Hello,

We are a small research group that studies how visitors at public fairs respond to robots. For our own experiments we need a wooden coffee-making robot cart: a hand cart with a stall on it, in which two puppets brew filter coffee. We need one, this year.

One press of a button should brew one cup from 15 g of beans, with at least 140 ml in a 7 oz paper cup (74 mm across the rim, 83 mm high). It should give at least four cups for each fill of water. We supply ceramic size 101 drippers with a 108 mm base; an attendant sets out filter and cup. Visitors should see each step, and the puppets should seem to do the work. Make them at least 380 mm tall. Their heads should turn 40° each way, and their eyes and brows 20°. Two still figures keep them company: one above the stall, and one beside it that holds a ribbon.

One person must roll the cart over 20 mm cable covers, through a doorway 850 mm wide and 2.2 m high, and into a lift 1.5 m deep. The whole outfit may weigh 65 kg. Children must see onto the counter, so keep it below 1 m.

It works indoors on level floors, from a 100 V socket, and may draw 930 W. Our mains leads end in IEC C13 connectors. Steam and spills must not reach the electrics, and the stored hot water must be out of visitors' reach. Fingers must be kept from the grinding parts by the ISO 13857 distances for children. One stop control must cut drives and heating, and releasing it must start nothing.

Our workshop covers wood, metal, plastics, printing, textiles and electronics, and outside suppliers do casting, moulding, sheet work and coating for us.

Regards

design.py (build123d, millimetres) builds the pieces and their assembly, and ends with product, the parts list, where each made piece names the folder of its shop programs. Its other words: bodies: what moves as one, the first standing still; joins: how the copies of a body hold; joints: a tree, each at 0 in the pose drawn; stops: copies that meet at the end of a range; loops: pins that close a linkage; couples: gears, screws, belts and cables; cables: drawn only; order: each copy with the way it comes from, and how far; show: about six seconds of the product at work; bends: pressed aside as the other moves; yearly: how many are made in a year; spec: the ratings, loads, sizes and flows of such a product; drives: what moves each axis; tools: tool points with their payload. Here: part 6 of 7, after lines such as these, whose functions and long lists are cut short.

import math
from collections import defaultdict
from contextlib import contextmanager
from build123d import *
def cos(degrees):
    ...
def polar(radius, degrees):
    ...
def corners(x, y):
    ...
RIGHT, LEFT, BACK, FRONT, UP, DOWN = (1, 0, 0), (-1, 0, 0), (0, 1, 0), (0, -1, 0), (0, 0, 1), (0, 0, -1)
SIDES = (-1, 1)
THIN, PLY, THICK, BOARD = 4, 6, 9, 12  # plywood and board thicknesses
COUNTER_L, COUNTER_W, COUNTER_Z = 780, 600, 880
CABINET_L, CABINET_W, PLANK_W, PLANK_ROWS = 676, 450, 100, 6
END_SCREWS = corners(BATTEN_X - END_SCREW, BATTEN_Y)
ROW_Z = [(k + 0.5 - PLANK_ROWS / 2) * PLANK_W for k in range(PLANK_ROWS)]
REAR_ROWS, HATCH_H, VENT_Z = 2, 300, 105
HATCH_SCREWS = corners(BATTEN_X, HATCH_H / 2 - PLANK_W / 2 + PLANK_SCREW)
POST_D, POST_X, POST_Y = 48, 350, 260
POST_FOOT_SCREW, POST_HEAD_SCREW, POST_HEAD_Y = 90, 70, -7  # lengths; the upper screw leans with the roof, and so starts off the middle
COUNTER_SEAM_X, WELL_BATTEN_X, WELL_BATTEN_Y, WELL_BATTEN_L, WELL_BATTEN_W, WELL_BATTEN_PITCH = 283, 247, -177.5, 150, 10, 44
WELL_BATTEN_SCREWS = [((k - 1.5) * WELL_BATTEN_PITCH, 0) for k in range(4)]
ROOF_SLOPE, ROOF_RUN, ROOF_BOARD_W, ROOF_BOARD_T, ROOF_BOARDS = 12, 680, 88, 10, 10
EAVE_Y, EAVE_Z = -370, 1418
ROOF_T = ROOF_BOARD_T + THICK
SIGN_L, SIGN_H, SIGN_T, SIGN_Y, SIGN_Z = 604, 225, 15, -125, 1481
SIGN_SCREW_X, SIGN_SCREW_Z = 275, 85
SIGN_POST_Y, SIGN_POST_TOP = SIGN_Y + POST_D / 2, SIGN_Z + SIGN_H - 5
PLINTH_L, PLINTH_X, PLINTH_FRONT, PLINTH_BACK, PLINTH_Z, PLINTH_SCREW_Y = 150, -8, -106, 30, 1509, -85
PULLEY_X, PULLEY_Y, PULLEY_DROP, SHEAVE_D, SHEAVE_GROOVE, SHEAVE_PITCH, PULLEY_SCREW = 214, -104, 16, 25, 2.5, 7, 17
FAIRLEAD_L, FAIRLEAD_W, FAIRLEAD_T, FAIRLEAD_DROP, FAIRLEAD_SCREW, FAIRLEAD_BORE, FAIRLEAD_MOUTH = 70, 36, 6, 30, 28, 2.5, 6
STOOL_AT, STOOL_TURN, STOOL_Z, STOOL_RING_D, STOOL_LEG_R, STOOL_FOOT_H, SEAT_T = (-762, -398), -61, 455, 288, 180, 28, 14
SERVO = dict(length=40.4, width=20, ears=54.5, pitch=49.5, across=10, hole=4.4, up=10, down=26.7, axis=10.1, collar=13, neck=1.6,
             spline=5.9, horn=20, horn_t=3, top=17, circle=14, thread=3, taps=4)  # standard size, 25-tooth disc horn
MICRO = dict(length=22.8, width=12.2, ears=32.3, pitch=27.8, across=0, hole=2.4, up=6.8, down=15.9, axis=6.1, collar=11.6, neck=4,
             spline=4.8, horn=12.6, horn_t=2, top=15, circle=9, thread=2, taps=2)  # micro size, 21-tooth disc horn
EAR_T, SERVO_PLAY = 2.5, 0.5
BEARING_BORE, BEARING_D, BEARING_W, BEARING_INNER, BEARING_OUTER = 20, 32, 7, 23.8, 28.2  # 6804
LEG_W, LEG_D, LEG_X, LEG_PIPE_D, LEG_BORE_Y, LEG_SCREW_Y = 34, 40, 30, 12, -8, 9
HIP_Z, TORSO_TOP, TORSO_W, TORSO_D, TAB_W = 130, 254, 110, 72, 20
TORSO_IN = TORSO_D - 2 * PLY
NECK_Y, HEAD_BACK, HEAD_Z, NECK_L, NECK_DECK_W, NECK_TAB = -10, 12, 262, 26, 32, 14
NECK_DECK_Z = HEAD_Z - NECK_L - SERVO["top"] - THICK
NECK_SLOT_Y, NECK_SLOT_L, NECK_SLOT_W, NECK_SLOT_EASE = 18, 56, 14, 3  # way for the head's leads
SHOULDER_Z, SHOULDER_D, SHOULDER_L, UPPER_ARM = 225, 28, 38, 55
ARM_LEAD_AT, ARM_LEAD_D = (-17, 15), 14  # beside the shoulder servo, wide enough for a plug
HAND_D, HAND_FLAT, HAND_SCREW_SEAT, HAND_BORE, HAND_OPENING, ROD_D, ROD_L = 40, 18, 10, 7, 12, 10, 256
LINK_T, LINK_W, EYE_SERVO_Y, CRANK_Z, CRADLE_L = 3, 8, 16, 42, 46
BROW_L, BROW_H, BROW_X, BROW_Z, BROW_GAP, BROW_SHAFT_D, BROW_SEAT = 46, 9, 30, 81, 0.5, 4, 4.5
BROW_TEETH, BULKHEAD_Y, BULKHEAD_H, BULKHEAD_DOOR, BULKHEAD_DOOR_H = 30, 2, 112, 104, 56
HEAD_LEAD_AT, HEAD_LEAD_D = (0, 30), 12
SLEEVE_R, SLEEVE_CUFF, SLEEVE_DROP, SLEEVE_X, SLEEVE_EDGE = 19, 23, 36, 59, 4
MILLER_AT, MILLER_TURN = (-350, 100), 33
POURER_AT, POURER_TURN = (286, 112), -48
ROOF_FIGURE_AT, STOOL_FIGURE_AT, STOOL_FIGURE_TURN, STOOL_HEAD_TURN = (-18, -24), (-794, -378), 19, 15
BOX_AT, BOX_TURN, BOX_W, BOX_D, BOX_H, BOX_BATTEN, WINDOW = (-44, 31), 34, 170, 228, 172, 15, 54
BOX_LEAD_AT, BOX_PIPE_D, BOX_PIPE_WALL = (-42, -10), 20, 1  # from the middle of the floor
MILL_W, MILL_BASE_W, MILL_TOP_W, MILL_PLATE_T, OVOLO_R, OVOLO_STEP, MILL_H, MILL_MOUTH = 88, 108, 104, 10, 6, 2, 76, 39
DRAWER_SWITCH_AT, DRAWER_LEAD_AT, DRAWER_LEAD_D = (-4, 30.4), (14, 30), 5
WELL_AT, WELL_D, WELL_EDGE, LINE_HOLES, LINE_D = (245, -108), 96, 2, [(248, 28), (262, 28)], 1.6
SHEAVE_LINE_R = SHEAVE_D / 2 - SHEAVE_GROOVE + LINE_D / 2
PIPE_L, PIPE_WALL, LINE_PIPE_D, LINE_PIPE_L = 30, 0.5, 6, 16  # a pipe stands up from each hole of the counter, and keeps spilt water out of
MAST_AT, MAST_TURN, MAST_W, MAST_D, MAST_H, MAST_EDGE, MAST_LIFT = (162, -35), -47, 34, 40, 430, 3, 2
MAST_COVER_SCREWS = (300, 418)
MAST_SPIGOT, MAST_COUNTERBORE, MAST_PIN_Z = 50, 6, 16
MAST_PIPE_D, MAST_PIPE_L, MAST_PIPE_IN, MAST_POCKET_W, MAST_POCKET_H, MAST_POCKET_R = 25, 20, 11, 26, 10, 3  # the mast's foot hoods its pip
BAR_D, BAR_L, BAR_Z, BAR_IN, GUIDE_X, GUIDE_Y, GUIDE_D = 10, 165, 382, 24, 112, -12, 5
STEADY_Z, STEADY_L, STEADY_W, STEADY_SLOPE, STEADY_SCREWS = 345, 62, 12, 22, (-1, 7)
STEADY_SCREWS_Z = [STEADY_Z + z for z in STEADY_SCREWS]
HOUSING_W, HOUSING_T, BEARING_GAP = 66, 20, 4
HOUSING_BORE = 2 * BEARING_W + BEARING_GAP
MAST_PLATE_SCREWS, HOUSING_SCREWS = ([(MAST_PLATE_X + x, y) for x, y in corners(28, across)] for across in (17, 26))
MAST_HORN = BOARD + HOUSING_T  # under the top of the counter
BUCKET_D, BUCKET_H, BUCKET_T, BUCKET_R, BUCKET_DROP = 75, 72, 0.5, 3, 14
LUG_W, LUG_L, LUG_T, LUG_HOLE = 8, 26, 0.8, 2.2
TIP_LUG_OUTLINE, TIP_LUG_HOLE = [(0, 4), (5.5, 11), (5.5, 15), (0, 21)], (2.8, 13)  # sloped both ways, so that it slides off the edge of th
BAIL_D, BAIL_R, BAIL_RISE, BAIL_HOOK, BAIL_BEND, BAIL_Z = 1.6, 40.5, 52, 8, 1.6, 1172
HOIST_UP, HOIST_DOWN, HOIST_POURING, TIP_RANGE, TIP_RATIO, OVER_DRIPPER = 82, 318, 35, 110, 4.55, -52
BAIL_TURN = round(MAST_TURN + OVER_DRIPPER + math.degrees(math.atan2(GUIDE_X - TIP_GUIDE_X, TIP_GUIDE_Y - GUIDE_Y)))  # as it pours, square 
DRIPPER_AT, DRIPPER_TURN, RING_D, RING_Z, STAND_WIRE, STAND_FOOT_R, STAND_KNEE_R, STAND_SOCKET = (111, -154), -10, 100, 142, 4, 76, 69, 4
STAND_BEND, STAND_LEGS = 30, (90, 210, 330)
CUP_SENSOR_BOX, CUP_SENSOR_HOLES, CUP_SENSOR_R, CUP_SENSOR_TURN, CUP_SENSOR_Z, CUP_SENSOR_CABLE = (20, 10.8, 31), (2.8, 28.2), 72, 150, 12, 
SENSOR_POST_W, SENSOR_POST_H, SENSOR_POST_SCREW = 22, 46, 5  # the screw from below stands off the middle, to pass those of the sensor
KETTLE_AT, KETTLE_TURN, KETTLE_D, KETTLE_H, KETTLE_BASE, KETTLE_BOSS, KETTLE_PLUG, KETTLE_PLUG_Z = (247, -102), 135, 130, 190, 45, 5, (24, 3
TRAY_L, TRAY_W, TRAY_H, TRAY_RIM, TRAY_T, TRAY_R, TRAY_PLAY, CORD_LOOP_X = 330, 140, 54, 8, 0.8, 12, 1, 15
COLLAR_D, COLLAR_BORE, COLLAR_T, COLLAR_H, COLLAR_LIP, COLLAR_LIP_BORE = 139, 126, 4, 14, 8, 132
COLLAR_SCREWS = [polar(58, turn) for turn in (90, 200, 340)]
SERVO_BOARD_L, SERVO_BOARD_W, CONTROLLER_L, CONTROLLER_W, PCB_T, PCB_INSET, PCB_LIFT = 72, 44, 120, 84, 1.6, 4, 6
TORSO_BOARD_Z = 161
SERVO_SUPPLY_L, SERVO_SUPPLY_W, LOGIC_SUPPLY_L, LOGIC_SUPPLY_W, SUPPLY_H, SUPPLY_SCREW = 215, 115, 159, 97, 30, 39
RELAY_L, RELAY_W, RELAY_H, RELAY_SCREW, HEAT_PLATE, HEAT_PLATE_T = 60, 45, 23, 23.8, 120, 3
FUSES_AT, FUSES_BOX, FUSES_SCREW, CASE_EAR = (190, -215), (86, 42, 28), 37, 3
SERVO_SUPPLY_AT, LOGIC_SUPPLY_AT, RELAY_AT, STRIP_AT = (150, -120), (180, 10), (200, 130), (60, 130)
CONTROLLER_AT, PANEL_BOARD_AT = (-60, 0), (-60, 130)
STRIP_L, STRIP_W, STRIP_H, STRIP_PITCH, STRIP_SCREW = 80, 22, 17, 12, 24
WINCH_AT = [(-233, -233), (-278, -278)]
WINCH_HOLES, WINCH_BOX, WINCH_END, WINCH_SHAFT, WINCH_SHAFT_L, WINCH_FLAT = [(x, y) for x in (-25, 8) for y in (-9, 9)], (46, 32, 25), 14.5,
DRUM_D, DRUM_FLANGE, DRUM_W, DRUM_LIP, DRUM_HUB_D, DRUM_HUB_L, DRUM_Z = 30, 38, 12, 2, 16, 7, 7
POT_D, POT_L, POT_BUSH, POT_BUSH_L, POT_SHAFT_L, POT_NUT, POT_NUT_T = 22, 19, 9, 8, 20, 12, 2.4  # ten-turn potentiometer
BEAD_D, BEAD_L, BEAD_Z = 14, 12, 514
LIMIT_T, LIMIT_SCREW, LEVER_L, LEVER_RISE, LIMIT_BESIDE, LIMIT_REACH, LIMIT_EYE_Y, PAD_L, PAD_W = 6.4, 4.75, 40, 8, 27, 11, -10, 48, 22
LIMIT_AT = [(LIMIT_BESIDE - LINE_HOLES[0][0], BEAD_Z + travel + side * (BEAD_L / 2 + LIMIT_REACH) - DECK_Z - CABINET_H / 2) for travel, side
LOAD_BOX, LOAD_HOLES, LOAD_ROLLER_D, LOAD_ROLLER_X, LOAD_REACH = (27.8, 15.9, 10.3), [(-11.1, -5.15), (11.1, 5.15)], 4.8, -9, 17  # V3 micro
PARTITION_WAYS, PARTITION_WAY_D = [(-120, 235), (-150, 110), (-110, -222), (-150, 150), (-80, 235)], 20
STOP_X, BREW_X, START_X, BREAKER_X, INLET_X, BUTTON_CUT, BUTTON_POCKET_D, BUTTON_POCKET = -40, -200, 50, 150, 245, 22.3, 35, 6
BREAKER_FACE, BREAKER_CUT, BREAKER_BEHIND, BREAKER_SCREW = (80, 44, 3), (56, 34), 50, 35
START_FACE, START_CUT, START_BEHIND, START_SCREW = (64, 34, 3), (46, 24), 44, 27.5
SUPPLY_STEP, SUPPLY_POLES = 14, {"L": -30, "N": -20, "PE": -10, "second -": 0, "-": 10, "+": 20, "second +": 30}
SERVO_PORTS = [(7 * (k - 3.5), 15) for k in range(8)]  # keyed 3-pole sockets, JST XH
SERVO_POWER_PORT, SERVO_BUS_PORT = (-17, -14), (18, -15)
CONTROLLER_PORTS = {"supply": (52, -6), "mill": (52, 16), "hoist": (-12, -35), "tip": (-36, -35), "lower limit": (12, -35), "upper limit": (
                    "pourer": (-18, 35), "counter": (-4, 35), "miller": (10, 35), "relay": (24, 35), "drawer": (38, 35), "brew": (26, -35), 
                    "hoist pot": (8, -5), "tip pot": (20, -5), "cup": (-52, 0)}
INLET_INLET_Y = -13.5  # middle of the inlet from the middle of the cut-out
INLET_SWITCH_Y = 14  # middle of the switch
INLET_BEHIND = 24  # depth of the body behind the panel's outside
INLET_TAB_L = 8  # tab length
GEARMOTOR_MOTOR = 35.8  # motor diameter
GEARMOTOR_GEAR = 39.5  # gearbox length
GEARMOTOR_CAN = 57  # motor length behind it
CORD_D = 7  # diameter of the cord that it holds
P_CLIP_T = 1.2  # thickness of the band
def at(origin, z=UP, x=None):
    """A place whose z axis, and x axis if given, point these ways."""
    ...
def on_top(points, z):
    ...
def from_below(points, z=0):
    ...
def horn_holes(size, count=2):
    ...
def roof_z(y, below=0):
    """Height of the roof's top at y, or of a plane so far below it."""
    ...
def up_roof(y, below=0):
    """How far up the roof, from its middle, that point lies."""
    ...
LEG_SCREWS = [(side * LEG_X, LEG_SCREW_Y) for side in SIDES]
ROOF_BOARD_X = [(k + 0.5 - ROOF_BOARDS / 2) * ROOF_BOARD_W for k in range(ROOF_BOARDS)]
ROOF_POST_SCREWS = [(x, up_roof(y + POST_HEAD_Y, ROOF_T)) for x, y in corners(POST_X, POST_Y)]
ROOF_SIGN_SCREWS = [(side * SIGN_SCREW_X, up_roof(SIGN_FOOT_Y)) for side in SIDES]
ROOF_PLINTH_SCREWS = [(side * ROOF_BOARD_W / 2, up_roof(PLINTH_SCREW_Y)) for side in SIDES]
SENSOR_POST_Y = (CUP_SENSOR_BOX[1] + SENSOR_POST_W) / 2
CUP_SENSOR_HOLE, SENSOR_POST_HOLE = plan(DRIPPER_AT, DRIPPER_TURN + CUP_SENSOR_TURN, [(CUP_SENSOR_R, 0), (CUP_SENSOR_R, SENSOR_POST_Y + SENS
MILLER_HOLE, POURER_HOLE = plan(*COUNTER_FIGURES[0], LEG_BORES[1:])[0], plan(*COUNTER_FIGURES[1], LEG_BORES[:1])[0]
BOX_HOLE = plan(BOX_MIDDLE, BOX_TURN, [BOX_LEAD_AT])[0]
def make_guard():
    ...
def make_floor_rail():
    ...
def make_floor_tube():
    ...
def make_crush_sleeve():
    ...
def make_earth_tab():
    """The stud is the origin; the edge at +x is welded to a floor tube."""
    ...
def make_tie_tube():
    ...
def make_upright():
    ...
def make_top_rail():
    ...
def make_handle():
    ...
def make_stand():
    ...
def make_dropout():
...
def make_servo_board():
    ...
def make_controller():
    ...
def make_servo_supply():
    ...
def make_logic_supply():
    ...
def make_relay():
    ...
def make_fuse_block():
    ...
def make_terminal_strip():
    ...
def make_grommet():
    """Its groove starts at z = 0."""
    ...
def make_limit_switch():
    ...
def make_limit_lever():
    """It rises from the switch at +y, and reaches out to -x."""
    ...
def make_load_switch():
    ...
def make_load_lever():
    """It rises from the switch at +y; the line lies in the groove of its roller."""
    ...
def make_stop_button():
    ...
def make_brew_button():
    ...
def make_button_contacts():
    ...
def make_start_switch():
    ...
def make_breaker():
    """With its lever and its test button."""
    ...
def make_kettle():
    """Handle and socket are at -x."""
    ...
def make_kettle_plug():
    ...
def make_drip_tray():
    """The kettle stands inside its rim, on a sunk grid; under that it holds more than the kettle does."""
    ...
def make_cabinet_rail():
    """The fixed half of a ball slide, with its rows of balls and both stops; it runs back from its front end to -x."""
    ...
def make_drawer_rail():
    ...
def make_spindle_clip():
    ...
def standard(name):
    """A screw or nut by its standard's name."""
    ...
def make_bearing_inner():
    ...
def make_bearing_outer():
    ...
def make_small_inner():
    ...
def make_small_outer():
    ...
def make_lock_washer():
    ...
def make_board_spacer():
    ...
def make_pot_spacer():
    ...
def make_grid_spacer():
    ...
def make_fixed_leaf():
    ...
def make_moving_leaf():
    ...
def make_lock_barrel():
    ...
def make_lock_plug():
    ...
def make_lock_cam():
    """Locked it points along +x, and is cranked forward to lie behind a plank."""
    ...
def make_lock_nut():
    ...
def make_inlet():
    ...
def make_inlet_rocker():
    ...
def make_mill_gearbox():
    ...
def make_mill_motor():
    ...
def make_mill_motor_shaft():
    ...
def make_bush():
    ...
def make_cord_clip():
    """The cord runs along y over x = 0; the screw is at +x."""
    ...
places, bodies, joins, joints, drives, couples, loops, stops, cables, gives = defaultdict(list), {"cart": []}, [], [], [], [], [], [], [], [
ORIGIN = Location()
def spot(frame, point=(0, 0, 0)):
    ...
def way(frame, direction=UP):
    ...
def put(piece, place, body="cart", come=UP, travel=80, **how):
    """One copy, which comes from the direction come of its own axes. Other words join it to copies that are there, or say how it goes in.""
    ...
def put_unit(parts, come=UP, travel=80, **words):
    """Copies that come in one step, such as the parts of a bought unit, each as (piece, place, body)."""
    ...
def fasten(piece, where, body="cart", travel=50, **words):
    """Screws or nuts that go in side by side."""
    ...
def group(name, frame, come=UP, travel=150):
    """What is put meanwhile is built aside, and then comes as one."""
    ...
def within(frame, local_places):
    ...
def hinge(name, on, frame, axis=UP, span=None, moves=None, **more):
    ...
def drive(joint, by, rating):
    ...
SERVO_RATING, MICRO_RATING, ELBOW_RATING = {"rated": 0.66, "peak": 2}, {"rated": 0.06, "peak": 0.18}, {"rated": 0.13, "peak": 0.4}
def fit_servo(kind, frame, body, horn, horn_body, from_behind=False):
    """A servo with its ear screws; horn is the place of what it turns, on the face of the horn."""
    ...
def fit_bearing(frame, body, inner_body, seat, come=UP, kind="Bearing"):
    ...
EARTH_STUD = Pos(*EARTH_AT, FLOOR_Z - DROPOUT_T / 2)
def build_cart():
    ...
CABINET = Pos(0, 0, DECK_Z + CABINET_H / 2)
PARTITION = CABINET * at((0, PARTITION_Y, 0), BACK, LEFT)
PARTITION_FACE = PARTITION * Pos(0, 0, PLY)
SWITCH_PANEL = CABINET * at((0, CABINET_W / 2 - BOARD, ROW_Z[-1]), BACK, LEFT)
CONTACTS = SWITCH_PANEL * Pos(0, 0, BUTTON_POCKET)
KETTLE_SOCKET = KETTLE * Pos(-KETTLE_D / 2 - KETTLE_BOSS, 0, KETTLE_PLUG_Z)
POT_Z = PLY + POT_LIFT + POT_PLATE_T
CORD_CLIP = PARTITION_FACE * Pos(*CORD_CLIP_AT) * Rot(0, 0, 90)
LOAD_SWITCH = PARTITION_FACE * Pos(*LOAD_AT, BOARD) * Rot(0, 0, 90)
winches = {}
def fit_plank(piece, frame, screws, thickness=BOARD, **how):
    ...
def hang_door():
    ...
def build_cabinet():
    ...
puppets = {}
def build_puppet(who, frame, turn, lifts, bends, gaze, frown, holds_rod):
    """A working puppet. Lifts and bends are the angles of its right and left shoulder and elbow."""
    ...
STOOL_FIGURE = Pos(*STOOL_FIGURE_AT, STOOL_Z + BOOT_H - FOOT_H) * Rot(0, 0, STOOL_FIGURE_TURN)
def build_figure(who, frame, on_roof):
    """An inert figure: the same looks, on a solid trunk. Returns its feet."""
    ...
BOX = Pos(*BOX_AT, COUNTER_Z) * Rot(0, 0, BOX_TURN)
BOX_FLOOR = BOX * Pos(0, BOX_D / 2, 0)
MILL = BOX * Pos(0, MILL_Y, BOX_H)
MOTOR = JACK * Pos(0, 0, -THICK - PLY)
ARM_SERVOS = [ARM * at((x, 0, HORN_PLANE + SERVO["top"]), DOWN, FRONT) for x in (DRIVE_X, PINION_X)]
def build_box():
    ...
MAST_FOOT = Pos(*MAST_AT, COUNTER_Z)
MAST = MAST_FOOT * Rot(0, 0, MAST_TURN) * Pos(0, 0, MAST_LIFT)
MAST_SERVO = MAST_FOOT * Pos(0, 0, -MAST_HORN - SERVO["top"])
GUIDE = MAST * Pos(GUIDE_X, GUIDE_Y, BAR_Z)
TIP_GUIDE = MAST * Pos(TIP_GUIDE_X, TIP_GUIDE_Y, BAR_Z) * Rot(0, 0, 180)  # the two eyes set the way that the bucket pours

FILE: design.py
BAIL = Pos(*spot(GUIDE)[:2], BAIL_Z - BAIL_RISE) * Rot(0, 0, BAIL_TURN)
BUCKET = BAIL * Pos(0, 0, -BUCKET_DROP - BUCKET_H)
TIP_LUG = BUCKET * at((-LUG_T / 2, BUCKET_D / 2, 0), RIGHT, BACK)
LINE_PER_DEGREE = math.pi * (DRUM_D + LINE_D) / 360
OVER_WELL = round(math.degrees(math.atan2(WELL_AT[1] - MAST_AT[1], WELL_AT[0] - MAST_AT[0]) - math.atan2(GUIDE_Y, GUIDE_X)) - MAST_TURN)


def paid_out(line):
    return round(line / LINE_PER_DEGREE)

def build_mast():
    seat = MAST_FOOT * Pos(0, 0, -BOARD - HOUSING_BORE)
    under = MAST_FOOT * Pos(0, 0, -MAST_HORN)
    with group("mast bearings", MAST, DOWN, 40):
        housing = put("Mast housing", under)
        rings = [fit_bearing(seat, "cart", "mast", housing)]
        put("Bearing spacer", seat * Pos(0, 0, BEARING_W), travel=30)
        rings.append(fit_bearing(seat * Pos(0, 0, BEARING_W + BEARING_GAP), "cart", "mast", housing))
    fasten("WOOD 4x30", within(under, from_below(HOUSING_SCREWS)))
    horn = under * Rot(0, 0, MAST_TURN - 90)
    put_unit([("Servo spacer", place, "cart") for place in within(MAST_SERVO, on_top(MAST_PLATE_SCREWS, 0))], DOWN, 30)
    with group("mast drive", MAST, DOWN, 40):
        put("Mast servo plate", MAST_SERVO * Pos(0, 0, -BOARD))
        servo = fit_servo("Servo", MAST_SERVO, "cart", horn, "mast")
    fasten("ISO10642 M3x35", within(MAST_SERVO, from_below(MAST_PLATE_SCREWS, -BOARD)))
    put("Mast spindle", horn, "mast", travel=40, glue=rings)
    fasten("ISO4762 M3x35", within(horn, on_top(horn_holes(SERVO), MAST_HORN)), "mast", 95)
    with group("mast", MAST, UP, 60):
        core = put("Mast", MAST, "mast")
        put("Mast cover", MAST * at((MAST_D / 2 - PLY, 0, 0), RIGHT, UP), "mast", travel=20)
        fasten("WOOD 2.5x20", [MAST * at((MAST_D / 2, 0, z), RIGHT) for z in MAST_COVER_SCREWS], "mast", 25)
        put("Steady", MAST * at((MAST_D / 2, THICK / 2, STEADY_Z), FRONT, RIGHT), "mast", RIGHT, 20)
        fasten("WOOD 2.5x25", [MAST * at((MAST_D / 2 + STEADY_W / 2 + 2, 0, z), RIGHT) for z in STEADY_SCREWS_Z], "mast", 30)
        put("Bar", MAST * at((MAST_D / 2 - BAR_IN, 0, BAR_Z), RIGHT, DOWN), "mast", travel=40, glue=core)
        for piece, eye in (("Guide eye", GUIDE), ("Tip eye", TIP_GUIDE)):
            put(piece, eye, "mast", FRONT, 20)
    fasten("WOOD 2.5x35", [MAST * at((MAST_D / 2, 0, MAST_PIN_Z), RIGHT)], "mast", 40)
    hinge("swing", "cart", MAST_FOOT, span=(OVER_WELL - 90, OVER_WELL), moves="mast", after={"hoist drum": paid_out(-HOIST_UP)})
    drive("swing", servo, {**SERVO_RATING, "speed": 20})


def hang_bucket():
    """Let down into the water at 10 mm a second, the bucket fills through its foot valve and sinks upright on a taut line; lifted, the valve shuts.

    It waits in the well until it has drained to its overflow holes. A full kettle gives five such doses, and then its low-water switch stops the brewing.
    """
    with group("bucket", ORIGIN, FRONT, 250):
        pail = put("Bucket", BUCKET, "bucket")
        for side in SIDES:
            put("Lug", BAIL * at((side * BUCKET_D / 2, 0, 0), (side, 0, 0), (0, side, 0)), "bucket", travel=20, weld=pail)  # spot welds
        put("Tip lug", TIP_LUG, "bucket", RIGHT, 20, weld=pail)
        put("Foot valve", BUCKET, "bucket", travel=90, snap=pail)
        put("Bail", BAIL, "bail", in_place="opened")
    joints.append({"name": "hoist", "type": "cord", "on": "mast", "moves": "bail", "at": spot(GUIDE), "axis": list(DOWN), "range": [-HOIST_UP, HOIST_DOWN], "after": {"swing": OVER_WELL}})
    joints.append({"name": "bead", "type": "cord", "on": "cart", "moves": "bead", "at": [*LINE_HOLES[0], COUNTER_Z - BOARD], "axis": list(DOWN), "range": [-HOIST_DOWN, HOIST_UP],
                   "after": {"swing": OVER_WELL}})  # knotted on the hoist line, it presses a limit switch at each end
    # The tip drum turns with the hoist drum, and takes in more to tip. Tipped, the bucket hangs between its two lines: its pivot moves by 9 at most.
    hinge("tip", "bail", BAIL, RIGHT, (0, TIP_RANGE), "bucket")
    for name, origin in zip(winches, WINCH_AT):
        hinge(name + " drum", "cart", PARTITION * Pos(*origin))
    couples.extend({"follows": joint, "drive": "hoist drum", "ratio": sense * LINE_PER_DEGREE, "drum": "Drum-1"} for joint, sense in (("hoist", 1), ("bead", -1)))
    couples.append({"follows": "tip drum", "drive": "tip", "ratio": TIP_RATIO, "cable": True})
    drive("hoist drum", winches["hoist"], {"rated": 0.5, "peak": 1.2, "speed": 180, "brake": True})
    drive("tip", winches["tip"], {"rated": 0.8, "peak": 2, "speed": 15, "brake": True, "with": "hoist drum"})  # at the line's shortest lever, less its friction


def fit_cup_sensor(counter):
    """It looks at the cup from behind, and hoods the hole of its cable. The controller pours only if a cup has been set down since the last brew."""
    base = Pos(*DRIPPER_AT, COUNTER_Z) * Rot(0, 0, DRIPPER_TURN + CUP_SENSOR_TURN) * Pos(CUP_SENSOR_R, 0, 0)
    stand, sensor = base * Pos(0, SENSOR_POST_Y, 0), base * Pos(0, 0, CUP_SENSOR_Z)
    put("Sensor post", stand, travel=40, glue=counter)
    fasten("WOOD 4x30", within(stand, from_below([(0, SENSOR_POST_SCREW)], -BOARD)))
    put("Cup sensor", sensor, come=FRONT, travel=40)
    fasten("TAPPING 2.9x19", [sensor * at((0, -CUP_SENSOR_BOX[1] / 2, z), FRONT) for z in CUP_SENSOR_HOLES])


def set_out_dripper(counter):
    frame = Pos(*DRIPPER_AT, COUNTER_Z) * Rot(0, 0, DRIPPER_TURN)
    with group("dripper stand", frame, UP, 30):
        ring = put("Stand ring", frame * Pos(0, 0, RING_Z))
        for turn in STAND_LEGS:
            put("Stand leg", frame * Rot(0, 0, turn), come=DOWN, travel=20, weld=ring, rests=counter)
    seat = Pos(*DRIPPER_AT, COUNTER_Z + RING_Z + STAND_WIRE / 2) * Rot(0, 0, 15)
    dripper = put("Dripper", seat, travel=100, rests=ring)
    put("Filter", seat, travel=100, rests=dripper)
    put("Cup", frame, come=FRONT, travel=160, rests=counter)


ROOF = Pos(0, EAVE_Y, EAVE_Z) * Rot(ROOF_SLOPE, 0, 0) * Pos(0, ROOF_RUN / 2, 0)
PULLEY = ROOF * at((PULLEY_X, up_roof(PULLEY_Y, ROOF_T), -ROOF_T), DOWN, RIGHT)
SHEAVE = PULLEY * at((0, 0, PULLEY_DROP), RIGHT)
FAIRLEAD = PULLEY * Pos(0, 0, FAIRLEAD_DROP)


def build_roof():
    deck = put("Roof deck", ROOF * Pos(0, 0, -ROOF_T))
    fasten(f"WOOD 6x{POST_HEAD_SCREW}", within(ROOF, on_top(ROOF_POST_SCREWS, -ROOF_BOARD_T)), travel=90)
    special = {1: "Left sign board", ROOF_BOARDS - 2: "Right sign board", ROOF_BOARDS // 2 - 1: "Plinth board", ROOF_BOARDS // 2: "Plinth board"}
    for k, x in enumerate(ROOF_BOARD_X):
        put(special.get(k, "Roof board"), ROOF * Pos(x, 0, -ROOF_BOARD_T) * Rot(0, 0, 90), travel=30, glue=deck)
    put_unit([("Pulley block", PULLEY, "cart"), ("Sheave", SHEAVE, "sheave")], travel=40)
    fasten("TAPPING 2.9x9.5", within(PULLEY, on_top(pair(PULLEY_SCREW), 1.5)), travel=20)
    fasten("Fairlead spacer", within(PULLEY, on_top(pair(FAIRLEAD_SCREW), 0)), travel=20)
    put("Fairlead", FAIRLEAD, travel=20)
    fasten("WOOD 3x45", within(FAIRLEAD, on_top(pair(FAIRLEAD_SCREW), FAIRLEAD_T)))
    hinge("sheave", "cart", SHEAVE)
    for side in SIDES:
        put("Sign post", Pos(side * SIGN_SCREW_X, SIGN_POST_Y, roof_z(SIGN_POST_Y)))
    fasten("WOOD 5x45", within(ROOF, from_below(ROOF_SIGN_SCREWS, -ROOF_T)))
    sign = at((0, SIGN_Y + SIGN_T, SIGN_Z + SIGN_H / 2), FRONT, RIGHT)
    put("Sign", sign)
    fasten("WOOD 4x30", within(sign, on_top(corners(SIGN_SCREW_X, SIGN_SCREW_Z), SIGN_T)))
    figure = Pos(*ROOF_FIGURE_AT, PLINTH_Z)
    with group("roof figure", ORIGIN, UP, 300):
        plinth = put("Plinth", Pos(PLINTH_X, 0, PLINTH_Z))
        joins.extend([foot_copy, plinth, "glue"] for foot_copy in build_figure("roof figure", figure, True))
        fasten("TAPPING 4.2x38", within(figure, from_below(LEG_SCREWS, -PLY)))
    fasten("WOOD 4x40", within(ROOF, from_below(ROOF_PLINTH_SCREWS, -ROOF_T)))


def set_out_stool():
    stool = Pos(*STOOL_AT) * Rot(0, 0, STOOL_TURN)
    feet = [("Stool foot", stool * Pos(*polar(STOOL_LEG_R, 90 * k)), "cart") for k in range(4)]
    seat, frame, *caps = put_unit([("Stool seat", stool * Pos(0, 0, STOOL_Z), "cart"), ("Stool frame", stool, "cart"), *feet], (-1, -1, 0), 500)
    joins.extend([cap, frame, "press"] for cap in caps)
    with group("stool figure", STOOL_FIGURE, FRONT, 300):
        boots = build_figure("stool figure", STOOL_FIGURE, False)
    joins.extend([boot, seat, "rests"] for boot in boots)


def build():
    build_cart()
    build_cabinet()
    with group("counter", ORIGIN, UP, 120):
        under = COUNTER_Z - BOARD
        counter = put("Counter", Pos(0, 0, under))
        for piece, holes in (("Box pipe", [BOX_HOLE]), ("Leg pipe", [MILLER_HOLE, POURER_HOLE]), ("Line pipe", LINE_HOLES + [CUP_SENSOR_HOLE])):
            for place in on_top(holes, under):
                put(piece, place, travel=40, glue=counter)
        put("Mast pipe", MAST_FOOT * Pos(0, 0, -MAST_PIPE_IN), travel=40, glue=counter)
        put("Well collar", Pos(*KETTLE_AT, under), come=DOWN, travel=30)
        fasten("WOOD 3x12", from_below(shifted(KETTLE_AT, COLLAR_SCREWS), under - COLLAR_T))
        put("Well batten", Pos(WELL_BATTEN_X, WELL_BATTEN_Y, under - BOARD), come=DOWN, travel=20)
        fasten("WOOD 2.5x20", on_top(shifted((WELL_BATTEN_X, WELL_BATTEN_Y), WELL_BATTEN_SCREWS), COUNTER_Z))
        build_box()
        build_mast()
        fit_cup_sensor(counter)
        build_puppet("miller", Pos(*MILLER_AT, COUNTER_Z) * Rot(0, 0, MILLER_TURN), 20, (8, 8), (62, 62), 0, 15, True)
        build_puppet("pourer", Pos(*POURER_AT, COUNTER_Z) * Rot(0, 0, POURER_TURN), 36, (10, 10), (60, 45), 0, 8, False)
        for x, y in corners(POST_X, POST_Y):
            put("Front post" if y < 0 else "Rear post", Pos(x, y, COUNTER_Z))
        fasten(f"WOOD 8x{POST_FOOT_SCREW}", from_below(corners(POST_X, POST_Y), under), travel=110)
    fasten("WOOD 4x40", on_top(END_SCREWS, COUNTER_Z))
    hang_door()
    build_roof()
    hang_bucket()
    set_out_dripper(counter)
    fit_plank("Hatch", CABINET * at((0, CABINET_W / 2 - BOARD, ROW_Z[REAR_ROWS + 1]), BACK, LEFT), HATCH_SCREWS, PLY, path=[[0, 16, 0], [0, 0, 20], [0, 200, 0]])
    set_out_stool()


build()


#
# Supply rails
#   100 V AC, 9.3 A   inlet with fuse and switch -> earth-leakage breaker -> stop button, both poles -> no-volt-release start switch -> terminal strip
#                     -> both supplies, and relay -> kettle (6 A). Three links join the strip's poles in pairs: L, N and earth.
#                     Earth runs from the inlet to the strip, and on to both supplies, the kettle and the frame's stud.
#                     The stop button cuts every drive and the heater, and the start switch drops out: nothing runs until that is pressed again.
#   6 V, 33 A         servo supply -> fuse block -> 10 A and one pair of 1 mm2 to each of the three servo boards; each makes its own 3.3 V for its chip. 30 A if all stall.
#   12 V, 12.5 A      logic supply -> 10 A fuse on the controller; its module makes 5 V for encoders, potentiometers, switches and thermistor. 9 A if all stall.
# Drives and inputs
#   neck, shoulders, elbows, eyes and brows of each puppet   its own servo board (PCA9685), a flat 3-core lead with an XH plug each; 11 A if all stall
#   swing, scoop slide, scoop elbow                          servo board on the partition, the same leads; 2.6 A each at stall
#   mill motor, 2 A (6 A at stall)                           MOSFET and freewheel diode on the controller, 2 x 0.75 mm2 with a 3-way VH plug; a shunt reports a jam, and a slow 2.5 A fuse backs it
#   drawer switch                                            while it is open, a transistor holds the gate of that MOSFET low; a pair
#   hoist and tip winches, 1.5 A at stall, with encoders     one DRV8871 each on the controller, a 6-core cable each; their worms hold the load
#   potentiometer of each drum                               analogue inputs of the controller, a flat 3-core lead each
#   brew button, both limit switches, kettle thermistor      inputs of the controller, a pair each; each press of the button brews one cup
#   load switch of the hoist line                            in series with the lower limit switch, which ends the lift; both open to stop it
#   low-water switch of the kettle, open under 0.7 l         input of the controller, a pair; no cup is started while it is open
#   cup sensor, on 12 V                                      input of the controller, a sheathed 3-core cable; nothing is poured unless a cup has been set down since the last brew
#   relay                                                    transistor on the controller, a pair with a PH plug, the only one of its series
#   servo boards                                             I2C from the controller, a flat 3-core lead each, with 4-pole XH plugs that fit no other socket


def run(frame, *points, on="cart"):
    return [(on, (frame * Pos(*point)).position) for point in points]


def cable(d, finish, route, bend=3.2):
    """A cable along straight runs; each corner is rounded to bend diameters, or as far as its runs allow."""
    spans = [b - a for (_, a), (_, b) in zip(route, route[1:])]
    through = [(*route[0], spans[0])]
    for k, (before, after) in enumerate(zip(spans, spans[1:]), 1):
        body, corner = route[k]
        room = min(before.length * (0.49 + 0.4 * (k == 1)), after.length * (0.49 + 0.4 * (k == len(spans) - 1)))
        cut = min(room, bend * d * math.tan(math.radians(before.get_angle(after) / 2)))
        if cut < 0.1:
            through.append((body, corner, after))
        else:
            through += [(body, corner - before.normalized() * cut, before), (body, corner + after.normalized() * cut, after)]
    through.append((*route[-1], spans[-1]))
    cables.append({"d": d, "finish": finish, "through": [[body, [round(v, 2) for v in point], [round(v, 4) for v in heading.normalized()]] for body, point, heading in through]})


def lead(kind, route, across=UP):
    """A flat lead: its cores lie side by side, at first in the direction across."""
    d, colours = kind
    ways = [(b - a).normalized() for (_, a), (_, b) in zip(route, route[1:])]
    side, sides = Vector(across), []
    for before, after in zip(ways[:1] + ways, ways + ways[-1:]):
        heading = (before + after).normalized()
        side = (side - heading * side.dot(heading)).normalized()
        sides.append(side)
    for k, colour in enumerate(colours):
        cable(d, colour, [(body, point + side * d * (k - (len(colours) - 1) / 2)) for (body, point), side in zip(route, sides)])


CORE_D, LINK_D, FEED_D, WINCH_CABLE_D = 2.4, 1.8, 4.2, 4
BLACK, GREY, RED = "black plastic", "grey plastic", "red plastic"
SERVO_LEAD, BUS_LEAD = (1.3, ("orange plastic", RED, "brown plastic")), (1.3, ("yellow plastic", GREY, BLACK))
SIGNAL_PAIR = (1.3, (GREY, BLACK))
BOARD_TOP = PCB_LIFT + PCB_T


def up_from(origin, offset, z, lane):
    """From a terminal on the partition straight out to the lane in which its cable runs."""
    x, y = shifted(origin, [offset])[0]
    return run(PARTITION_FACE, (x, y, z), (x, y, lane))


def port(name, lane):
    return up_from(CONTROLLER_AT, CONTROLLER_PORTS[name], BOARD_TOP, lane)


def pole(supply_at, name, lane):
    length = SERVO_SUPPLY_L if supply_at == SERVO_SUPPLY_AT else LOGIC_SUPPLY_L
    return up_from(supply_at, ((length - SUPPLY_STEP) / 2, SUPPLY_POLES[name]), SUPPLY_H - SUPPLY_STEP + 2.5, lane)


def through_partition(k, offset, lane, front):
    x, y = shifted(PARTITION_WAYS[k], [offset])[0]
    return run(PARTITION_FACE, (x, y, lane), (x, y, -PLY - front))


def to_kettle(k, lane, z, offset=0):
    """Into the side of the plug, by a loop that is long enough for the drawer's travel."""
    way_in = through_partition(k, (0, offset), lane, 40)
    _, y, height = way_in[-1][1]
    plug = run(KETTLE_SOCKET, *[(-KETTLE_PLUG[0] / 2, KETTLE_PLUG[1] / 2 + out, z) for out in (9, 0)], on="kettle drawer")
    _, front, level = plug[0][1]
    return way_in + run(ORIGIN, (CORD_LOOP_X, y, height), (CORD_LOOP_X, front, level), on="kettle drawer") + plug


def fuse(k, lane):
    """0 is the common input."""
    return up_from(FUSES_AT, (16 * (k - 2), 14) if k else (0, -14), FUSES_BOX[2], lane)


def limit_tag(origin, y, lane):
    """From the lane down to a tag of the limit switch at origin."""
    return up_from(origin, (32, y), THICK + 3, lane)[::-1] + run(PARTITION_FACE, (origin[0] + 9.9, origin[1] + y, THICK + 3))


def load_tag(x, lane):
    _, width, height = LOAD_BOX
    return run(LOAD_SWITCH, (x, -32, lane - BOARD), (x, -32, height / 2), (x, -width / 2, height / 2))


def wire_mains():
    inlet, breaker, start = (SWITCH_PANEL * Pos(x, 0, BOARD) for x in (INLET_X, BREAKER_X, START_X))
    stop = CONTACTS * Pos(STOP_X, 0)
    tabs, cord_z = -INLET_BEHIND - INLET_TAB_L, CORD_D / 2 + P_CLIP_T

    def strip(k, side, lane):
        x, y = STRIP_AT[0] + STRIP_PITCH * (k - 2.5), STRIP_AT[1]
        if not side:
            return run(PARTITION_FACE, (x, y, STRIP_H), (x, y, lane))
        return run(PARTITION_FACE, (x, y + side * STRIP_W / 2, 8), (x, y + side * 28, 8), (x, y + side * 28, lane))

    for k, (name, colour, side) in enumerate((("L", "brown plastic", -1), ("N", "blue plastic", 1), ("PE", "green plastic", 0))):
        lane = 48 + 4 * k
        if side:
            cable(CORE_D, colour, run(inlet, (4 * side, INLET_SWITCH_Y, tabs), (4 * side, INLET_SWITCH_Y, -70 - 4 * k)) + run(breaker, (18, 8 * side, -70 - 4 * k), (18, 8 * side, -BREAKER_BEHIND)))
            cable(CORE_D, colour, run(breaker, (-18, 8 * side, -BREAKER_BEHIND), (-18, 8 * side, -94 - 4 * k)) + run(stop, (5 * side, 14, -88 - 4 * k), (5 * side, 14, -43)))
            cable(CORE_D, colour, run(stop, (5 * side, -14, -43), (5 * side, -14, -74 - 4 * k)) + run(start, (-14, 6 * side, -80 - 4 * k), (-14, 6 * side, -START_BEHIND)))
            source = run(start, (14, 6 * side, -START_BEHIND), (14, 6 * side, -70 - 4 * k))
        else:
            source = run(inlet, (0, INLET_INLET_Y + 2, tabs), (0, INLET_INLET_Y + 2, -80))
        cable(CORE_D, colour, source + strip(2 * k, 1, lane)[::-1])
        cable(LINK_D, colour, strip(2 * k, 0, STRIP_H + 10) + strip(2 * k + 1, 0, STRIP_H + 10)[::-1])  # link, 1.5 mm2
        cable(CORE_D, colour, strip(2 * k, -1, lane) + pole(LOGIC_SUPPLY_AT, name, lane)[::-1])
        cable(CORE_D, colour, strip(2 * k + 1, -1, lane + 12) + pole(SERVO_SUPPLY_AT, name, lane + 12)[::-1])
        if name == "L":
            cable(CORE_D, colour, strip(1, 1, 40) + up_from(RELAY_AT, (-24, 13), HEAT_PLATE_T + RELAY_H, 48)[::-1])
            source = up_from(RELAY_AT, (-24, -13), HEAT_PLATE_T + RELAY_H, 74)
        else:
            source = strip(2 * k + 1, 1, 74 + 3 * k)
        x, z = polar(1.5, 120 * k)
        cable(CORE_D, colour, source + run(CORD_CLIP, (x, -34 - 3 * k, 74 + 3 * k), (x, -34 - 3 * k, cord_z + z), (x, -15, cord_z + z)))
    cable(CORD_D, BLACK, run(CORD_CLIP, (0, -15, cord_z), (0, 30, cord_z), (-30, 80, 50)) + to_kettle(1, 50, -4))  # sheathed, 3 x 0.75 mm2
    cable(CORE_D, "green plastic", strip(5, -1, 88) + run(EARTH_STUD, (0, 0, 120), (0, 0, 12)))


def wire_cabinet():
    for name, colour, y in (("+", RED, 2.5), ("-", BLACK, -2.5)):
        cable(CORE_D, colour, pole(LOGIC_SUPPLY_AT, name, 42) + up_from(shifted(CONTROLLER_AT, [CONTROLLER_PORTS["supply"]])[0], (0, y), BOARD_TOP, 42)[::-1])
        cable(CORE_D, colour, (fuse(1, 86) if name == "+" else pole(SERVO_SUPPLY_AT, name, 86)) + up_from(shifted(PANEL_BOARD_AT, [SERVO_POWER_PORT])[0], (y, 0), BOARD_TOP, 86)[::-1])
    cable(FEED_D, RED, pole(SERVO_SUPPLY_AT, "+", 60) + fuse(0, 60)[::-1])  # 4 mm2
    lead(BUS_LEAD, port("counter", 32) + up_from(PANEL_BOARD_AT, SERVO_BUS_PORT, BOARD_TOP, 32)[::-1], LEFT)
    for side, colour in zip(SIDES, SIGNAL_PAIR[1]):
        start = up_from(shifted(CONTROLLER_AT, [CONTROLLER_PORTS["relay"]])[0], (side, 0), BOARD_TOP, 92)
        cable(SIGNAL_PAIR[0], colour, start + up_from(RELAY_AT, (24, -13 * side), HEAT_PLATE_T + RELAY_H, 92)[::-1])
    lead(SIGNAL_PAIR, port("thermistor", 36) + to_kettle(3, 36, 7, 1.5), LEFT)
    lead(SIGNAL_PAIR, port("level", 52) + to_kettle(3, 52, 3, -1.5), LEFT)
    to_sensor = run(ORIGIN, (*CUP_SENSOR_HOLE, COUNTER_Z - 75), (*CUP_SENSOR_HOLE, COUNTER_Z + CUP_SENSOR_Z))
    cable(CUP_SENSOR_CABLE, BLACK, port("cup", 70) + through_partition(4, (0, 0), 70, 30) + to_sensor)
    lead(SIGNAL_PAIR, port("upper limit", 44) + limit_tag(LIMIT_AT[0], 0, 44), LEFT)
    out, back = (up_from(shifted(CONTROLLER_AT, [CONTROLLER_PORTS["lower limit"]])[0], (1.25 * side, 0), BOARD_TOP, 44) for side in SIDES)
    cable(SIGNAL_PAIR[0], GREY, out + limit_tag(LIMIT_AT[1], 2, 44))
    cable(SIGNAL_PAIR[0], GREY, limit_tag(LIMIT_AT[1], -2, 30)[::-1] + load_tag(6, 30))
    cable(SIGNAL_PAIR[0], BLACK, back + load_tag(-6, 44))
    lead(SIGNAL_PAIR, port("brew", 116) + run(CONTACTS, (BREW_X, -14, -75), (BREW_X, -14, -43)), LEFT)
    for name, origin, offset in zip(("hoist", "tip"), WINCH_AT, (2.2, -2.2)):
        lead(BUS_LEAD, port(name + " pot", 80) + up_from(origin, (0, 0), POT_Z + POT_L - PLY, 80)[::-1], LEFT)
        can = origin[0] + WINCH_BOX[0] - WINCH_END + 45
        way_in = through_partition(2, (0, offset), 36, 40)
        cable(WINCH_CABLE_D, BLACK, port(name, 36) + way_in + run(PARTITION, (can + 28, origin[1], -40), (can + 28, origin[1], -12.5), (can, origin[1], -12.5)))

    hole = BOX_FLOOR * Pos(*BOX_LEAD_AT)
    tags = -GEARMOTOR_GEAR - GEARMOTOR_CAN - 5
    for colour, side in ((RED, -1), (BLACK, 1)):
        tag = side * GEARMOTOR_MOTOR * 0.33
        start = up_from(shifted(CONTROLLER_AT, [CONTROLLER_PORTS["mill"]])[0], (0, 4 * side), BOARD_TOP, 100)
        cable(CORE_D, colour, start + run(hole, (2 * side, 5, -80), (2 * side, 5, 28)) + run(MOTOR, (tag, 0, tags - 27), (tag, 0, tags)))
    under_lid, level = -THICK - 12, MILL_PLATE_T + PCB_LIFT + LIMIT_T / 2
    x, y = DRAWER_LEAD_AT
    to_switch = run(MILL, (x, -30, under_lid), (x, y, under_lid), (x, y, level), (DRAWER_SWITCH_AT[0] + 9.9, y, level))
    lead(SIGNAL_PAIR, port("drawer", 96) + run(hole, (0, 0.5, -75), (0, 0.5, BOX_H + under_lid)) + to_switch, LEFT)
    for k, frame in enumerate(ARM_SERVOS):
        exit_at = frame * Pos(SERVO["axis"], 0, 4 - SERVO["down"])
        x, y, z = (BOX.inverse() * exit_at).position
        loop = run(BOX, (x, y, z), (x, y, z - 14), (x + 16, y, z - 14), (x + 16, y, 140 + 4 * k), on="carriage") + run(BOX, (-10, 40 + 8 * k, 140 + 4 * k), (-58, 60 + 8 * k, 120))
        lead(SERVO_LEAD, up_from(PANEL_BOARD_AT, SERVO_PORTS[7 - k], BOARD_TOP, 60) + run(hole, (5 * k - 2.5, -4, -70), (5 * k - 2.5, -4, 50)) + loop[::-1])
    low = 4 - SERVO["down"]
    lead(SERVO_LEAD, up_from(PANEL_BOARD_AT, SERVO_PORTS[0], BOARD_TOP, 30) + through_partition(0, (0, 0), 30, 30) + run(MAST_SERVO, (25, 0, low - 16), (25, 0, low), (SERVO["axis"], 0, low)))

def wire_puppet(who, leg, hole):
    """Supply and bus come up one leg; seven leads leave the board on its chest."""
    parts = puppets[who]
    frame, head, head_body = parts["frame"], parts["head"], who + " head"
    face, sockets = BOARD_TOP - TORSO_IN / 2, SERVO_PORTS[::-1]

    def plug(place, y):
        return run(frame, (-place[0], face, TORSO_BOARD_Z + place[1]), (-place[0], y, TORSO_BOARD_Z + place[1]))

    def down_the_leg(place, across, along):
        (x0, z0), x, y = place, leg * LEG_X + across, LEG_BORE_Y + along
        down = run(frame, (-x0, face, TORSO_BOARD_Z + z0), (-x0, face + 30, TORSO_BOARD_Z + z0 + 14), (x, y, TORSO_BOARD_Z + 8), (x, y, -70))
        return down + run(ORIGIN, (hole[0] * 0.8 + across, hole[1] + along, COUNTER_Z - 150))

    for source, colour, side in ((pole(SERVO_SUPPLY_AT, "second -", 110), BLACK, -1), (fuse(2 + (leg > 0), 110), RED, 1)):
        cable(CORE_D, colour, down_the_leg(shifted(SERVO_POWER_PORT, [(2 * side, 0)])[0], side * CORE_D / 2, 2) + source[::-1])
    lead(BUS_LEAD, down_the_leg(SERVO_BUS_PORT, 0, -2) + port(who, 104)[::-1], way(frame, RIGHT))
    lead_z = NECK_DECK_Z + THICK + 4 - SERVO["down"]
    nose = NECK_Y - SERVO["axis"]
    lead(SERVO_LEAD, plug(sockets[3], -8) + run(frame, (-16, -8, 188), (-16, nose - 7, lead_z), (0, nose - 7, lead_z), (0, nose, lead_z)))
    for k, (side, elbow, upper, fore) in enumerate(zip(SIDES, parts["elbows"], parts["uppers"], parts["fores"])):
        x, top = side * (TORSO_W / 2 - THICK - EAR_T + 4 - SERVO["down"]), SHOULDER_Z + SERVO["axis"]
        lead(SERVO_LEAD, plug(sockets[1 + 5 * k], 4) + run(frame, (x, 13, 190), (x, 13, top + 6), (x, 0, top + 6), (x, 0, top)))
        y, z = -ARM_LEAD_AT[1] + 1.7, SHOULDER_Z + ARM_LEAD_AT[0]
        inside = run(frame, (side * 34, y, z), (side * (SLEEVE_X + 1.5), y, z))
        arm = run(elbow, (0, 0, -2.5), on=upper) + run(elbow, (MICRO["axis"] + 1, 0, 0), (MICRO["axis"] + 1, 0, FOREARM_LEDGE - EAR_T - MICRO["down"] + 4), on=fore)
        lead(SERVO_LEAD, plug(sockets[7 * k], y) + inside + arm)
    rear = EYE_SERVO_Y + MICRO["width"] / 2
    brow = BULKHEAD_Y + PLY + EAR_T + MICRO["down"]
    x, y = HEAD_LEAD_AT
    ways = [[(x + 2, y, -4), (x + 2, y, 15), (x + 2, rear, 15)], [(x - 2, y, -4), (x - 2, y, 14), (-58, y + 4, 14), (-58, y + 4, BROW_Z), (-BROW_X, y + 4, BROW_Z), (-BROW_X, brow, BROW_Z)]]
    for place, x, points in zip(SERVO_PORTS[2:4], (19, 22), ways):
        lead(SERVO_LEAD, plug(place, 6) + run(frame, (x, NECK_SLOT_Y - 1, 195), (x, NECK_SLOT_Y - 1, HEAD_Z - 4)) + run(head, *points, on=head_body))


def reeve_lines():
    """Both lines, of food-grade polyester, rise through the counter, run through the pourer's left hand and by the fairlead over the pulley, and drop each through its eye on the bar."""
    hand = puppets["pourer"]["hands"][1]
    upward = 1 if way(hand, RIGHT)[2] > 0 else -1
    barrel, radius = DRUM_Z + DRUM_HUB_L + DRUM_LIP + DRUM_W / 2, (DRUM_D + LINE_D) / 2
    ends = [run(GUIDE, (0, 0, 0), on="mast") + run(BAIL, (0, 0, BAIL_RISE + BAIL_D / 2), on="bail"), run(TIP_LUG, (*TIP_LUG_HOLE, LUG_T + 1), on="bucket")]
    for name, origin, hole, side, end in zip(winches, WINCH_AT, LINE_HOLES, SIDES, ends):
        x, y = origin
        route = run(PARTITION, (x + side * radius, y - 4, barrel), on=name + " drum") + run(PARTITION, (x + side * radius, y + 8, barrel))
        if name == "hoist":
            route += run(LOAD_SWITCH, (LOAD_ROLLER_X, LOAD_REACH + LINE_D / 2 + 0.2, LOAD_BOX[2] / 2))
        route += run(ORIGIN, (*hole, BEAD_Z - HOIST_UP - 28)) + run(ORIGIN, (*hole, BEAD_Z), on="bead" if name == "hoist" else "cart")
        route += run(ORIGIN, (*hole, COUNTER_Z - BOARD), (*hole, COUNTER_Z - BOARD + LINE_PIPE_L + 4))
        route += run(hand, *[(upward * reach * (HAND_D / 2 + 2), 2 * side, 0) for reach in (-1, 1)], on="pourer left forearm")
        over = [(-SHEAVE_LINE_R, FAIRLEAD_DROP + FAIRLEAD_T), *shifted((0, PULLEY_DROP), [polar(SHEAVE_LINE_R / cos(22.5), turn) for turn in (202.5, 247.5, 292.5, 337.5)]),
                (SHEAVE_LINE_R, FAIRLEAD_DROP + FAIRLEAD_T)]
        route += run(PULLEY, *[(side * SHEAVE_PITCH / 2, *point) for point in over])
        route += run(GUIDE, (0, 0, 6), on="mast") if side < 0 else run(TIP_GUIDE, (0, 0, 6), (0, 0, -5), on="mast")
        cable(LINE_D, "black cord", route + end)


wire_mains()
wire_cabinet()
wire_puppet("miller", 1, MILLER_HOLE)
wire_puppet("pourer", -1, POURER_HOLE)
reeve_lines()


def copies(name, piece):
    return [place * piece for place in places[name]]


if __name__ == "__main__":
    assembly = Compound(children=[
        *copies("Guard", make_guard()),  # Guard
        *copies("Floor rail", make_floor_rail()),  # Floor rail
        *copies("Floor tube", make_floor_tube()),  # Floor tube
        *copies("Crush sleeve", make_crush_sleeve()),  # Crush sleeve
        *copies("Earth tab", make_earth_tab()),  # Earth tab
        *copies("Upright", make_upright()),  # Upright
        *copies("Top rail", make_top_rail()),  # Top rail
        *copies("Tie tube", make_tie_tube()),  # Tie tube
        *copies("Stand", make_stand()),  # Stand
        *copies("Handle", make_handle()),  # Handle
        *copies("Dropout", make_dropout()),  # Dropout
        *copies("Prop plate", make_prop_plate()),  # Prop plate
        *copies("ISO7045 M4x12", standard("ISO7045 M4x12")),  # ISO7045 M4x12
        *copies("Lock washer", make_lock_washer()),  # Lock washer
        *copies("ISO4032 M4", standard("ISO4032 M4")),  # ISO4032 M4
        *copies("Axle", make_axle()),  # Axle
        *copies("Wheel", make_wheel()),  # Wheel
        *copies("Tyre", make_tyre()),  # Tyre
        *copies("Reflector", make_reflector()),  # Reflector
        *copies("ISO4032 M10", standard("ISO4032 M10")),  # ISO4032 M10
        *copies("Chock", make_chock()),  # Chock
        *copies("Tail prop", make_tail_prop()),  # Tail prop
        *copies("Runner", make_runner()),  # Runner
        *copies("Deck board", make_deck_board()),  # Deck board
        *copies("Sill board", make_sill_board()),  # Sill board
        *copies("Tail board", make_tail_board()),  # Tail board
        *copies("WOOD 3x25", standard("WOOD 3x25")),  # WOOD 3x25
        *copies("TAPPING 4.8x32", standard("TAPPING 4.8x32")),  # TAPPING 4.8x32
        *copies("Corner batten", make_corner_batten()),  # Corner batten
        *copies("WOOD 4x40", standard("WOOD 4x40")),  # WOOD 4x40
        *copies("Side plank", make_side_plank()),  # Side plank
        *copies("WOOD 3x30", standard("WOOD 3x30")),  # WOOD 3x30
        *copies("Partition batten", make_partition_batten()),  # Partition batten
        *copies("Cleat", make_cleat()),  # Cleat
        *copies("Jamb", make_jamb()),  # Jamb
        *copies("Shelf", make_shelf()),  # Shelf
        *copies("Tray board", make_tray_board()),  # Tray board
        *copies("Cabinet rail", make_cabinet_rail()),  # Cabinet rail
        *copies("Drawer rail", make_drawer_rail()),  # Drawer rail
        *copies("Drip tray", make_drip_tray()),  # Drip tray
        *copies("Kettle", make_kettle()),  # Kettle
        *copies("Kettle plug", make_kettle_plug()),  # Kettle plug
        *copies("Door", make_door()),  # Door
        *copies("Pot stop", make_pot_stop()),  # Pot stop
        *copies("Lock barrel", make_lock_barrel()),  # Lock barrel
        *copies("Lock plug", make_lock_plug()),  # Lock plug
        *copies("Lock nut", make_lock_nut()),  # Lock nut
        *copies("Lock cam", make_lock_cam()),  # Lock cam
        *copies("Fixed leaf", make_fixed_leaf()),  # Fixed leaf
        *copies("Moving leaf", make_moving_leaf()),  # Moving leaf
        *copies("Plank", make_plank()),  # Plank
        *copies("Notice", make_notice()),  # Notice
        *copies("Partition", make_partition()),  # Partition
        *copies("Winch motor", make_winch_motor()),  # Winch motor
        *copies("Winch shaft", make_winch_shaft()),  # Winch shaft
        *copies("ISO7045 M3x10", standard("ISO7045 M3x10")),  # ISO7045 M3x10
        *copies("Drum", make_drum()),  # Drum
        *copies("Pot spacer", make_pot_spacer()),  # Pot spacer
        *copies("Pot plate", make_pot_plate()),  # Pot plate
        *copies("Potentiometer", make_potentiometer()),  # Potentiometer
        *copies("Pot shaft", make_pot_shaft()),  # Pot shaft
        *copies("Pot nut", make_pot_nut()),  # Pot nut
        *copies("ISO4762 M3x50", standard("ISO4762 M3x50")),  # ISO4762 M3x50
        *copies("Grommet", make_grommet()),  # Grommet
        *copies("ISO4026 M3x5", standard("ISO4026 M3x5")),  # ISO4026 M3x5
        *copies("Servo supply", make_servo_supply()),  # Servo supply
        *copies("Logic supply", make_logic_supply()),  # Logic supply
        *copies("Heat plate", make_heat_plate()),  # Heat plate
        *copies("Relay", make_relay()),  # Relay
        *copies("ISO7045 M4x16", standard("ISO7045 M4x16")),  # ISO7045 M4x16
        *copies("Breaker", make_breaker()),  # Breaker
        *copies("ISO7045 M3x12", standard("ISO7045 M3x12")),  # ISO7045 M3x12
        *copies("ISO4032 M3", standard("ISO4032 M3")),  # ISO4032 M3
        *copies("Fuse block", make_fuse_block()),  # Fuse block
        *copies("Cord clip", make_cord_clip()),  # Cord clip
        *copies("Terminal strip", make_terminal_strip()),  # Terminal strip
        *copies("ISO7045 M3x16", standard("ISO7045 M3x16")),  # ISO7045 M3x16
        *copies("Board spacer", make_board_spacer()),  # Board spacer
        *copies("Controller", make_controller()),  # Controller
        *copies("ISO7045 M3x20", standard("ISO7045 M3x20")),  # ISO7045 M3x20
        *copies("Servo board", make_servo_board()),  # Servo board
        *copies("Switch pad", make_switch_pad()),  # Switch pad
        *copies("Load pad", make_load_pad()),  # Load pad
        *copies("Load switch", make_load_switch()),  # Load switch
        *copies("Load lever", make_load_lever()),  # Load lever
        *copies("Winch cover", make_winch_cover()),  # Winch cover
        *copies("Limit switch", make_limit_switch()),  # Limit switch
        *copies("Limit lever", make_limit_lever()),  # Limit lever
        *copies("TAPPING 2.2x13", standard("TAPPING 2.2x13")),  # TAPPING 2.2x13
        *copies("WOOD 3x20", standard("WOOD 3x20")),  # WOOD 3x20
        *copies("Bead", make_bead()),  # Bead
        *copies("Switch panel", make_switch_panel()),  # Switch panel
        *copies("Stop button", make_stop_button()),  # Stop button
        *copies("Stop contacts", make_button_contacts()),  # Stop contacts
        *copies("Brew button", make_brew_button()),  # Brew button
        *copies("Brew contacts", make_button_contacts()),  # Brew contacts
        *copies("Start switch", make_start_switch()),  # Start switch
        *copies("Inlet", make_inlet()),  # Inlet
        *copies("Inlet rocker", make_inlet_rocker()),  # Inlet rocker
        *copies("ISO10642 M3x20", standard("ISO10642 M3x20")),  # ISO10642 M3x20
        *copies("Counter", make_counter()),  # Counter
        *copies("Box pipe", make_box_pipe()),  # Box pipe
        *copies("Leg pipe", make_leg_pipe()),  # Leg pipe
        *copies("Line pipe", make_line_pipe()),  # Line pipe
        *copies("Mast pipe", make_mast_pipe()),  # Mast pipe
        *copies("Well collar", make_well_collar()),  # Well collar
        *copies("Well batten", make_well_batten()),  # Well batten
        *copies("Box floor", make_box_floor()),  # Box floor
        *copies("Rack", make_rack()),  # Rack
        *copies("Slide rail", make_slide_rail()),  # Slide rail
        *copies("Slide block", make_slide_block()),  # Slide block
        *copies("TAPPING 2.9x9.5", standard("TAPPING 2.9x9.5")),  # TAPPING 2.9x9.5
        *copies("Saddle", make_saddle()),  # Saddle
        *copies("Box batten", make_box_batten()),  # Box batten
        *copies("Box front", make_box_front()),  # Box front
        *copies("Servo wall", make_servo_wall()),  # Servo wall
        *copies("Right arm plate", make_right_arm_plate()),  # Right arm plate
        *copies("WOOD 3x12", standard("WOOD 3x12")),  # WOOD 3x12
        *copies("Servo", make_servo()),  # Servo
        *copies("Servo horn", make_servo_horn()),  # Servo horn
        *copies("Drive gear", make_drive_gear()),  # Drive gear
        *copies("Slide pinion", make_slide_pinion()),  # Slide pinion
        *copies("Axle sleeve", make_axle_sleeve()),  # Axle sleeve
        *copies("Axle spacer", make_axle_spacer()),  # Axle spacer
        *copies("Axle shim", make_axle_shim()),  # Axle shim
        *copies("Idler", make_idler()),  # Idler
        *copies("Small outer ring", make_small_outer()),  # Small outer ring
        *copies("Small inner ring", make_small_inner()),  # Small inner ring
        *copies("Scoop arm", make_scoop_arm()),  # Scoop arm
        *copies("Cheek", make_cheek()),  # Cheek
        *copies("WOOD 2x16", standard("WOOD 2x16")),  # WOOD 2x16
        *copies("WOOD 2x8", standard("WOOD 2x8")),  # WOOD 2x8
        *copies("Drawer front", make_drawer_front()),  # Drawer front
        *copies("WOOD 2.5x20", standard("WOOD 2.5x20")),  # WOOD 2.5x20
        *copies("Drawer", make_drawer()),  # Drawer
        *copies("Left arm plate", make_left_arm_plate()),  # Left arm plate
        *copies("ISO7045 M3x25", standard("ISO7045 M3x25")),  # ISO7045 M3x25
        *copies("Box side", make_box_side()),  # Box side
        *copies("Box lid", make_box_lid()),  # Box lid
        *copies("Mill base", make_mill_base()),  # Mill base
        *copies("TAPPING 2.2x19", standard("TAPPING 2.2x19")),  # TAPPING 2.2x19
        *copies("Mill side", make_mill_side()),  # Mill side
        *copies("WOOD 2x20", standard("WOOD 2x20")),  # WOOD 2x20
        *copies("Mill back", make_mill_back()),  # Mill back
        *copies("Mill front", make_mill_front()),  # Mill front
        *copies("WOOD 3x16", standard("WOOD 3x16")),  # WOOD 3x16
        *copies("Motor plate", make_motor_plate()),  # Motor plate
        *copies("Mill gearbox", make_mill_gearbox()),  # Mill gearbox
        *copies("Mill motor shaft", make_mill_motor_shaft()),  # Mill motor shaft
        *copies("Mill motor", make_mill_motor()),  # Mill motor
        *copies("Jack shaft", make_jack_shaft()),  # Jack shaft
        *copies("Mill pinion", make_mill_pinion()),  # Mill pinion
        *copies("ISO4026 M3x4", standard("ISO4026 M3x4")),  # ISO4026 M3x4
        *copies("TAPPING 2.9x13", standard("TAPPING 2.9x13")),  # TAPPING 2.9x13
        *copies("TAPPING 2.9x19", standard("TAPPING 2.9x19")),  # TAPPING 2.9x19
        *copies("TAPPING 4.2x9.5", standard("TAPPING 4.2x9.5")),  # TAPPING 4.2x9.5
        *copies("Mill top", make_mill_top()),  # Mill top
        *copies("Burr housing", make_burr_housing()),  # Burr housing
        *copies("Felt seal", make_felt_seal()),  # Felt seal
        *copies("Bush", make_bush()),  # Bush
        *copies("Hopper foot", make_hopper_foot()),  # Hopper foot
        *copies("Ring burr", make_ring_burr()),  # Ring burr
        *copies("Bowl", make_bowl()),  # Bowl
        *copies("Finger grid", make_finger_grid()),  # Finger grid
        *copies("Grid spacer", make_grid_spacer()),  # Grid spacer
        *copies("Mill spindle", make_mill_spindle()),  # Mill spindle
        *copies("Cone burr", make_cone_burr()),  # Cone burr
        *copies("Mill wheel", make_mill_wheel()),  # Mill wheel
        *copies("Spindle clip", make_spindle_clip()),  # Spindle clip
        *copies("Star nut", make_star_nut()),  # Star nut
        *copies("DIN1587 M8", standard("DIN1587 M8")),  # DIN1587 M8
        *copies("Box back", make_box_back()),  # Box back
        *copies("Mast housing", make_mast_housing()),  # Mast housing
        *copies("Bearing outer ring", make_bearing_outer()),  # Bearing outer ring
        *copies("Bearing inner ring", make_bearing_inner()),  # Bearing inner ring
        *copies("Bearing spacer", make_bearing_spacer()),  # Bearing spacer
        *copies("WOOD 4x30", standard("WOOD 4x30")),  # WOOD 4x30
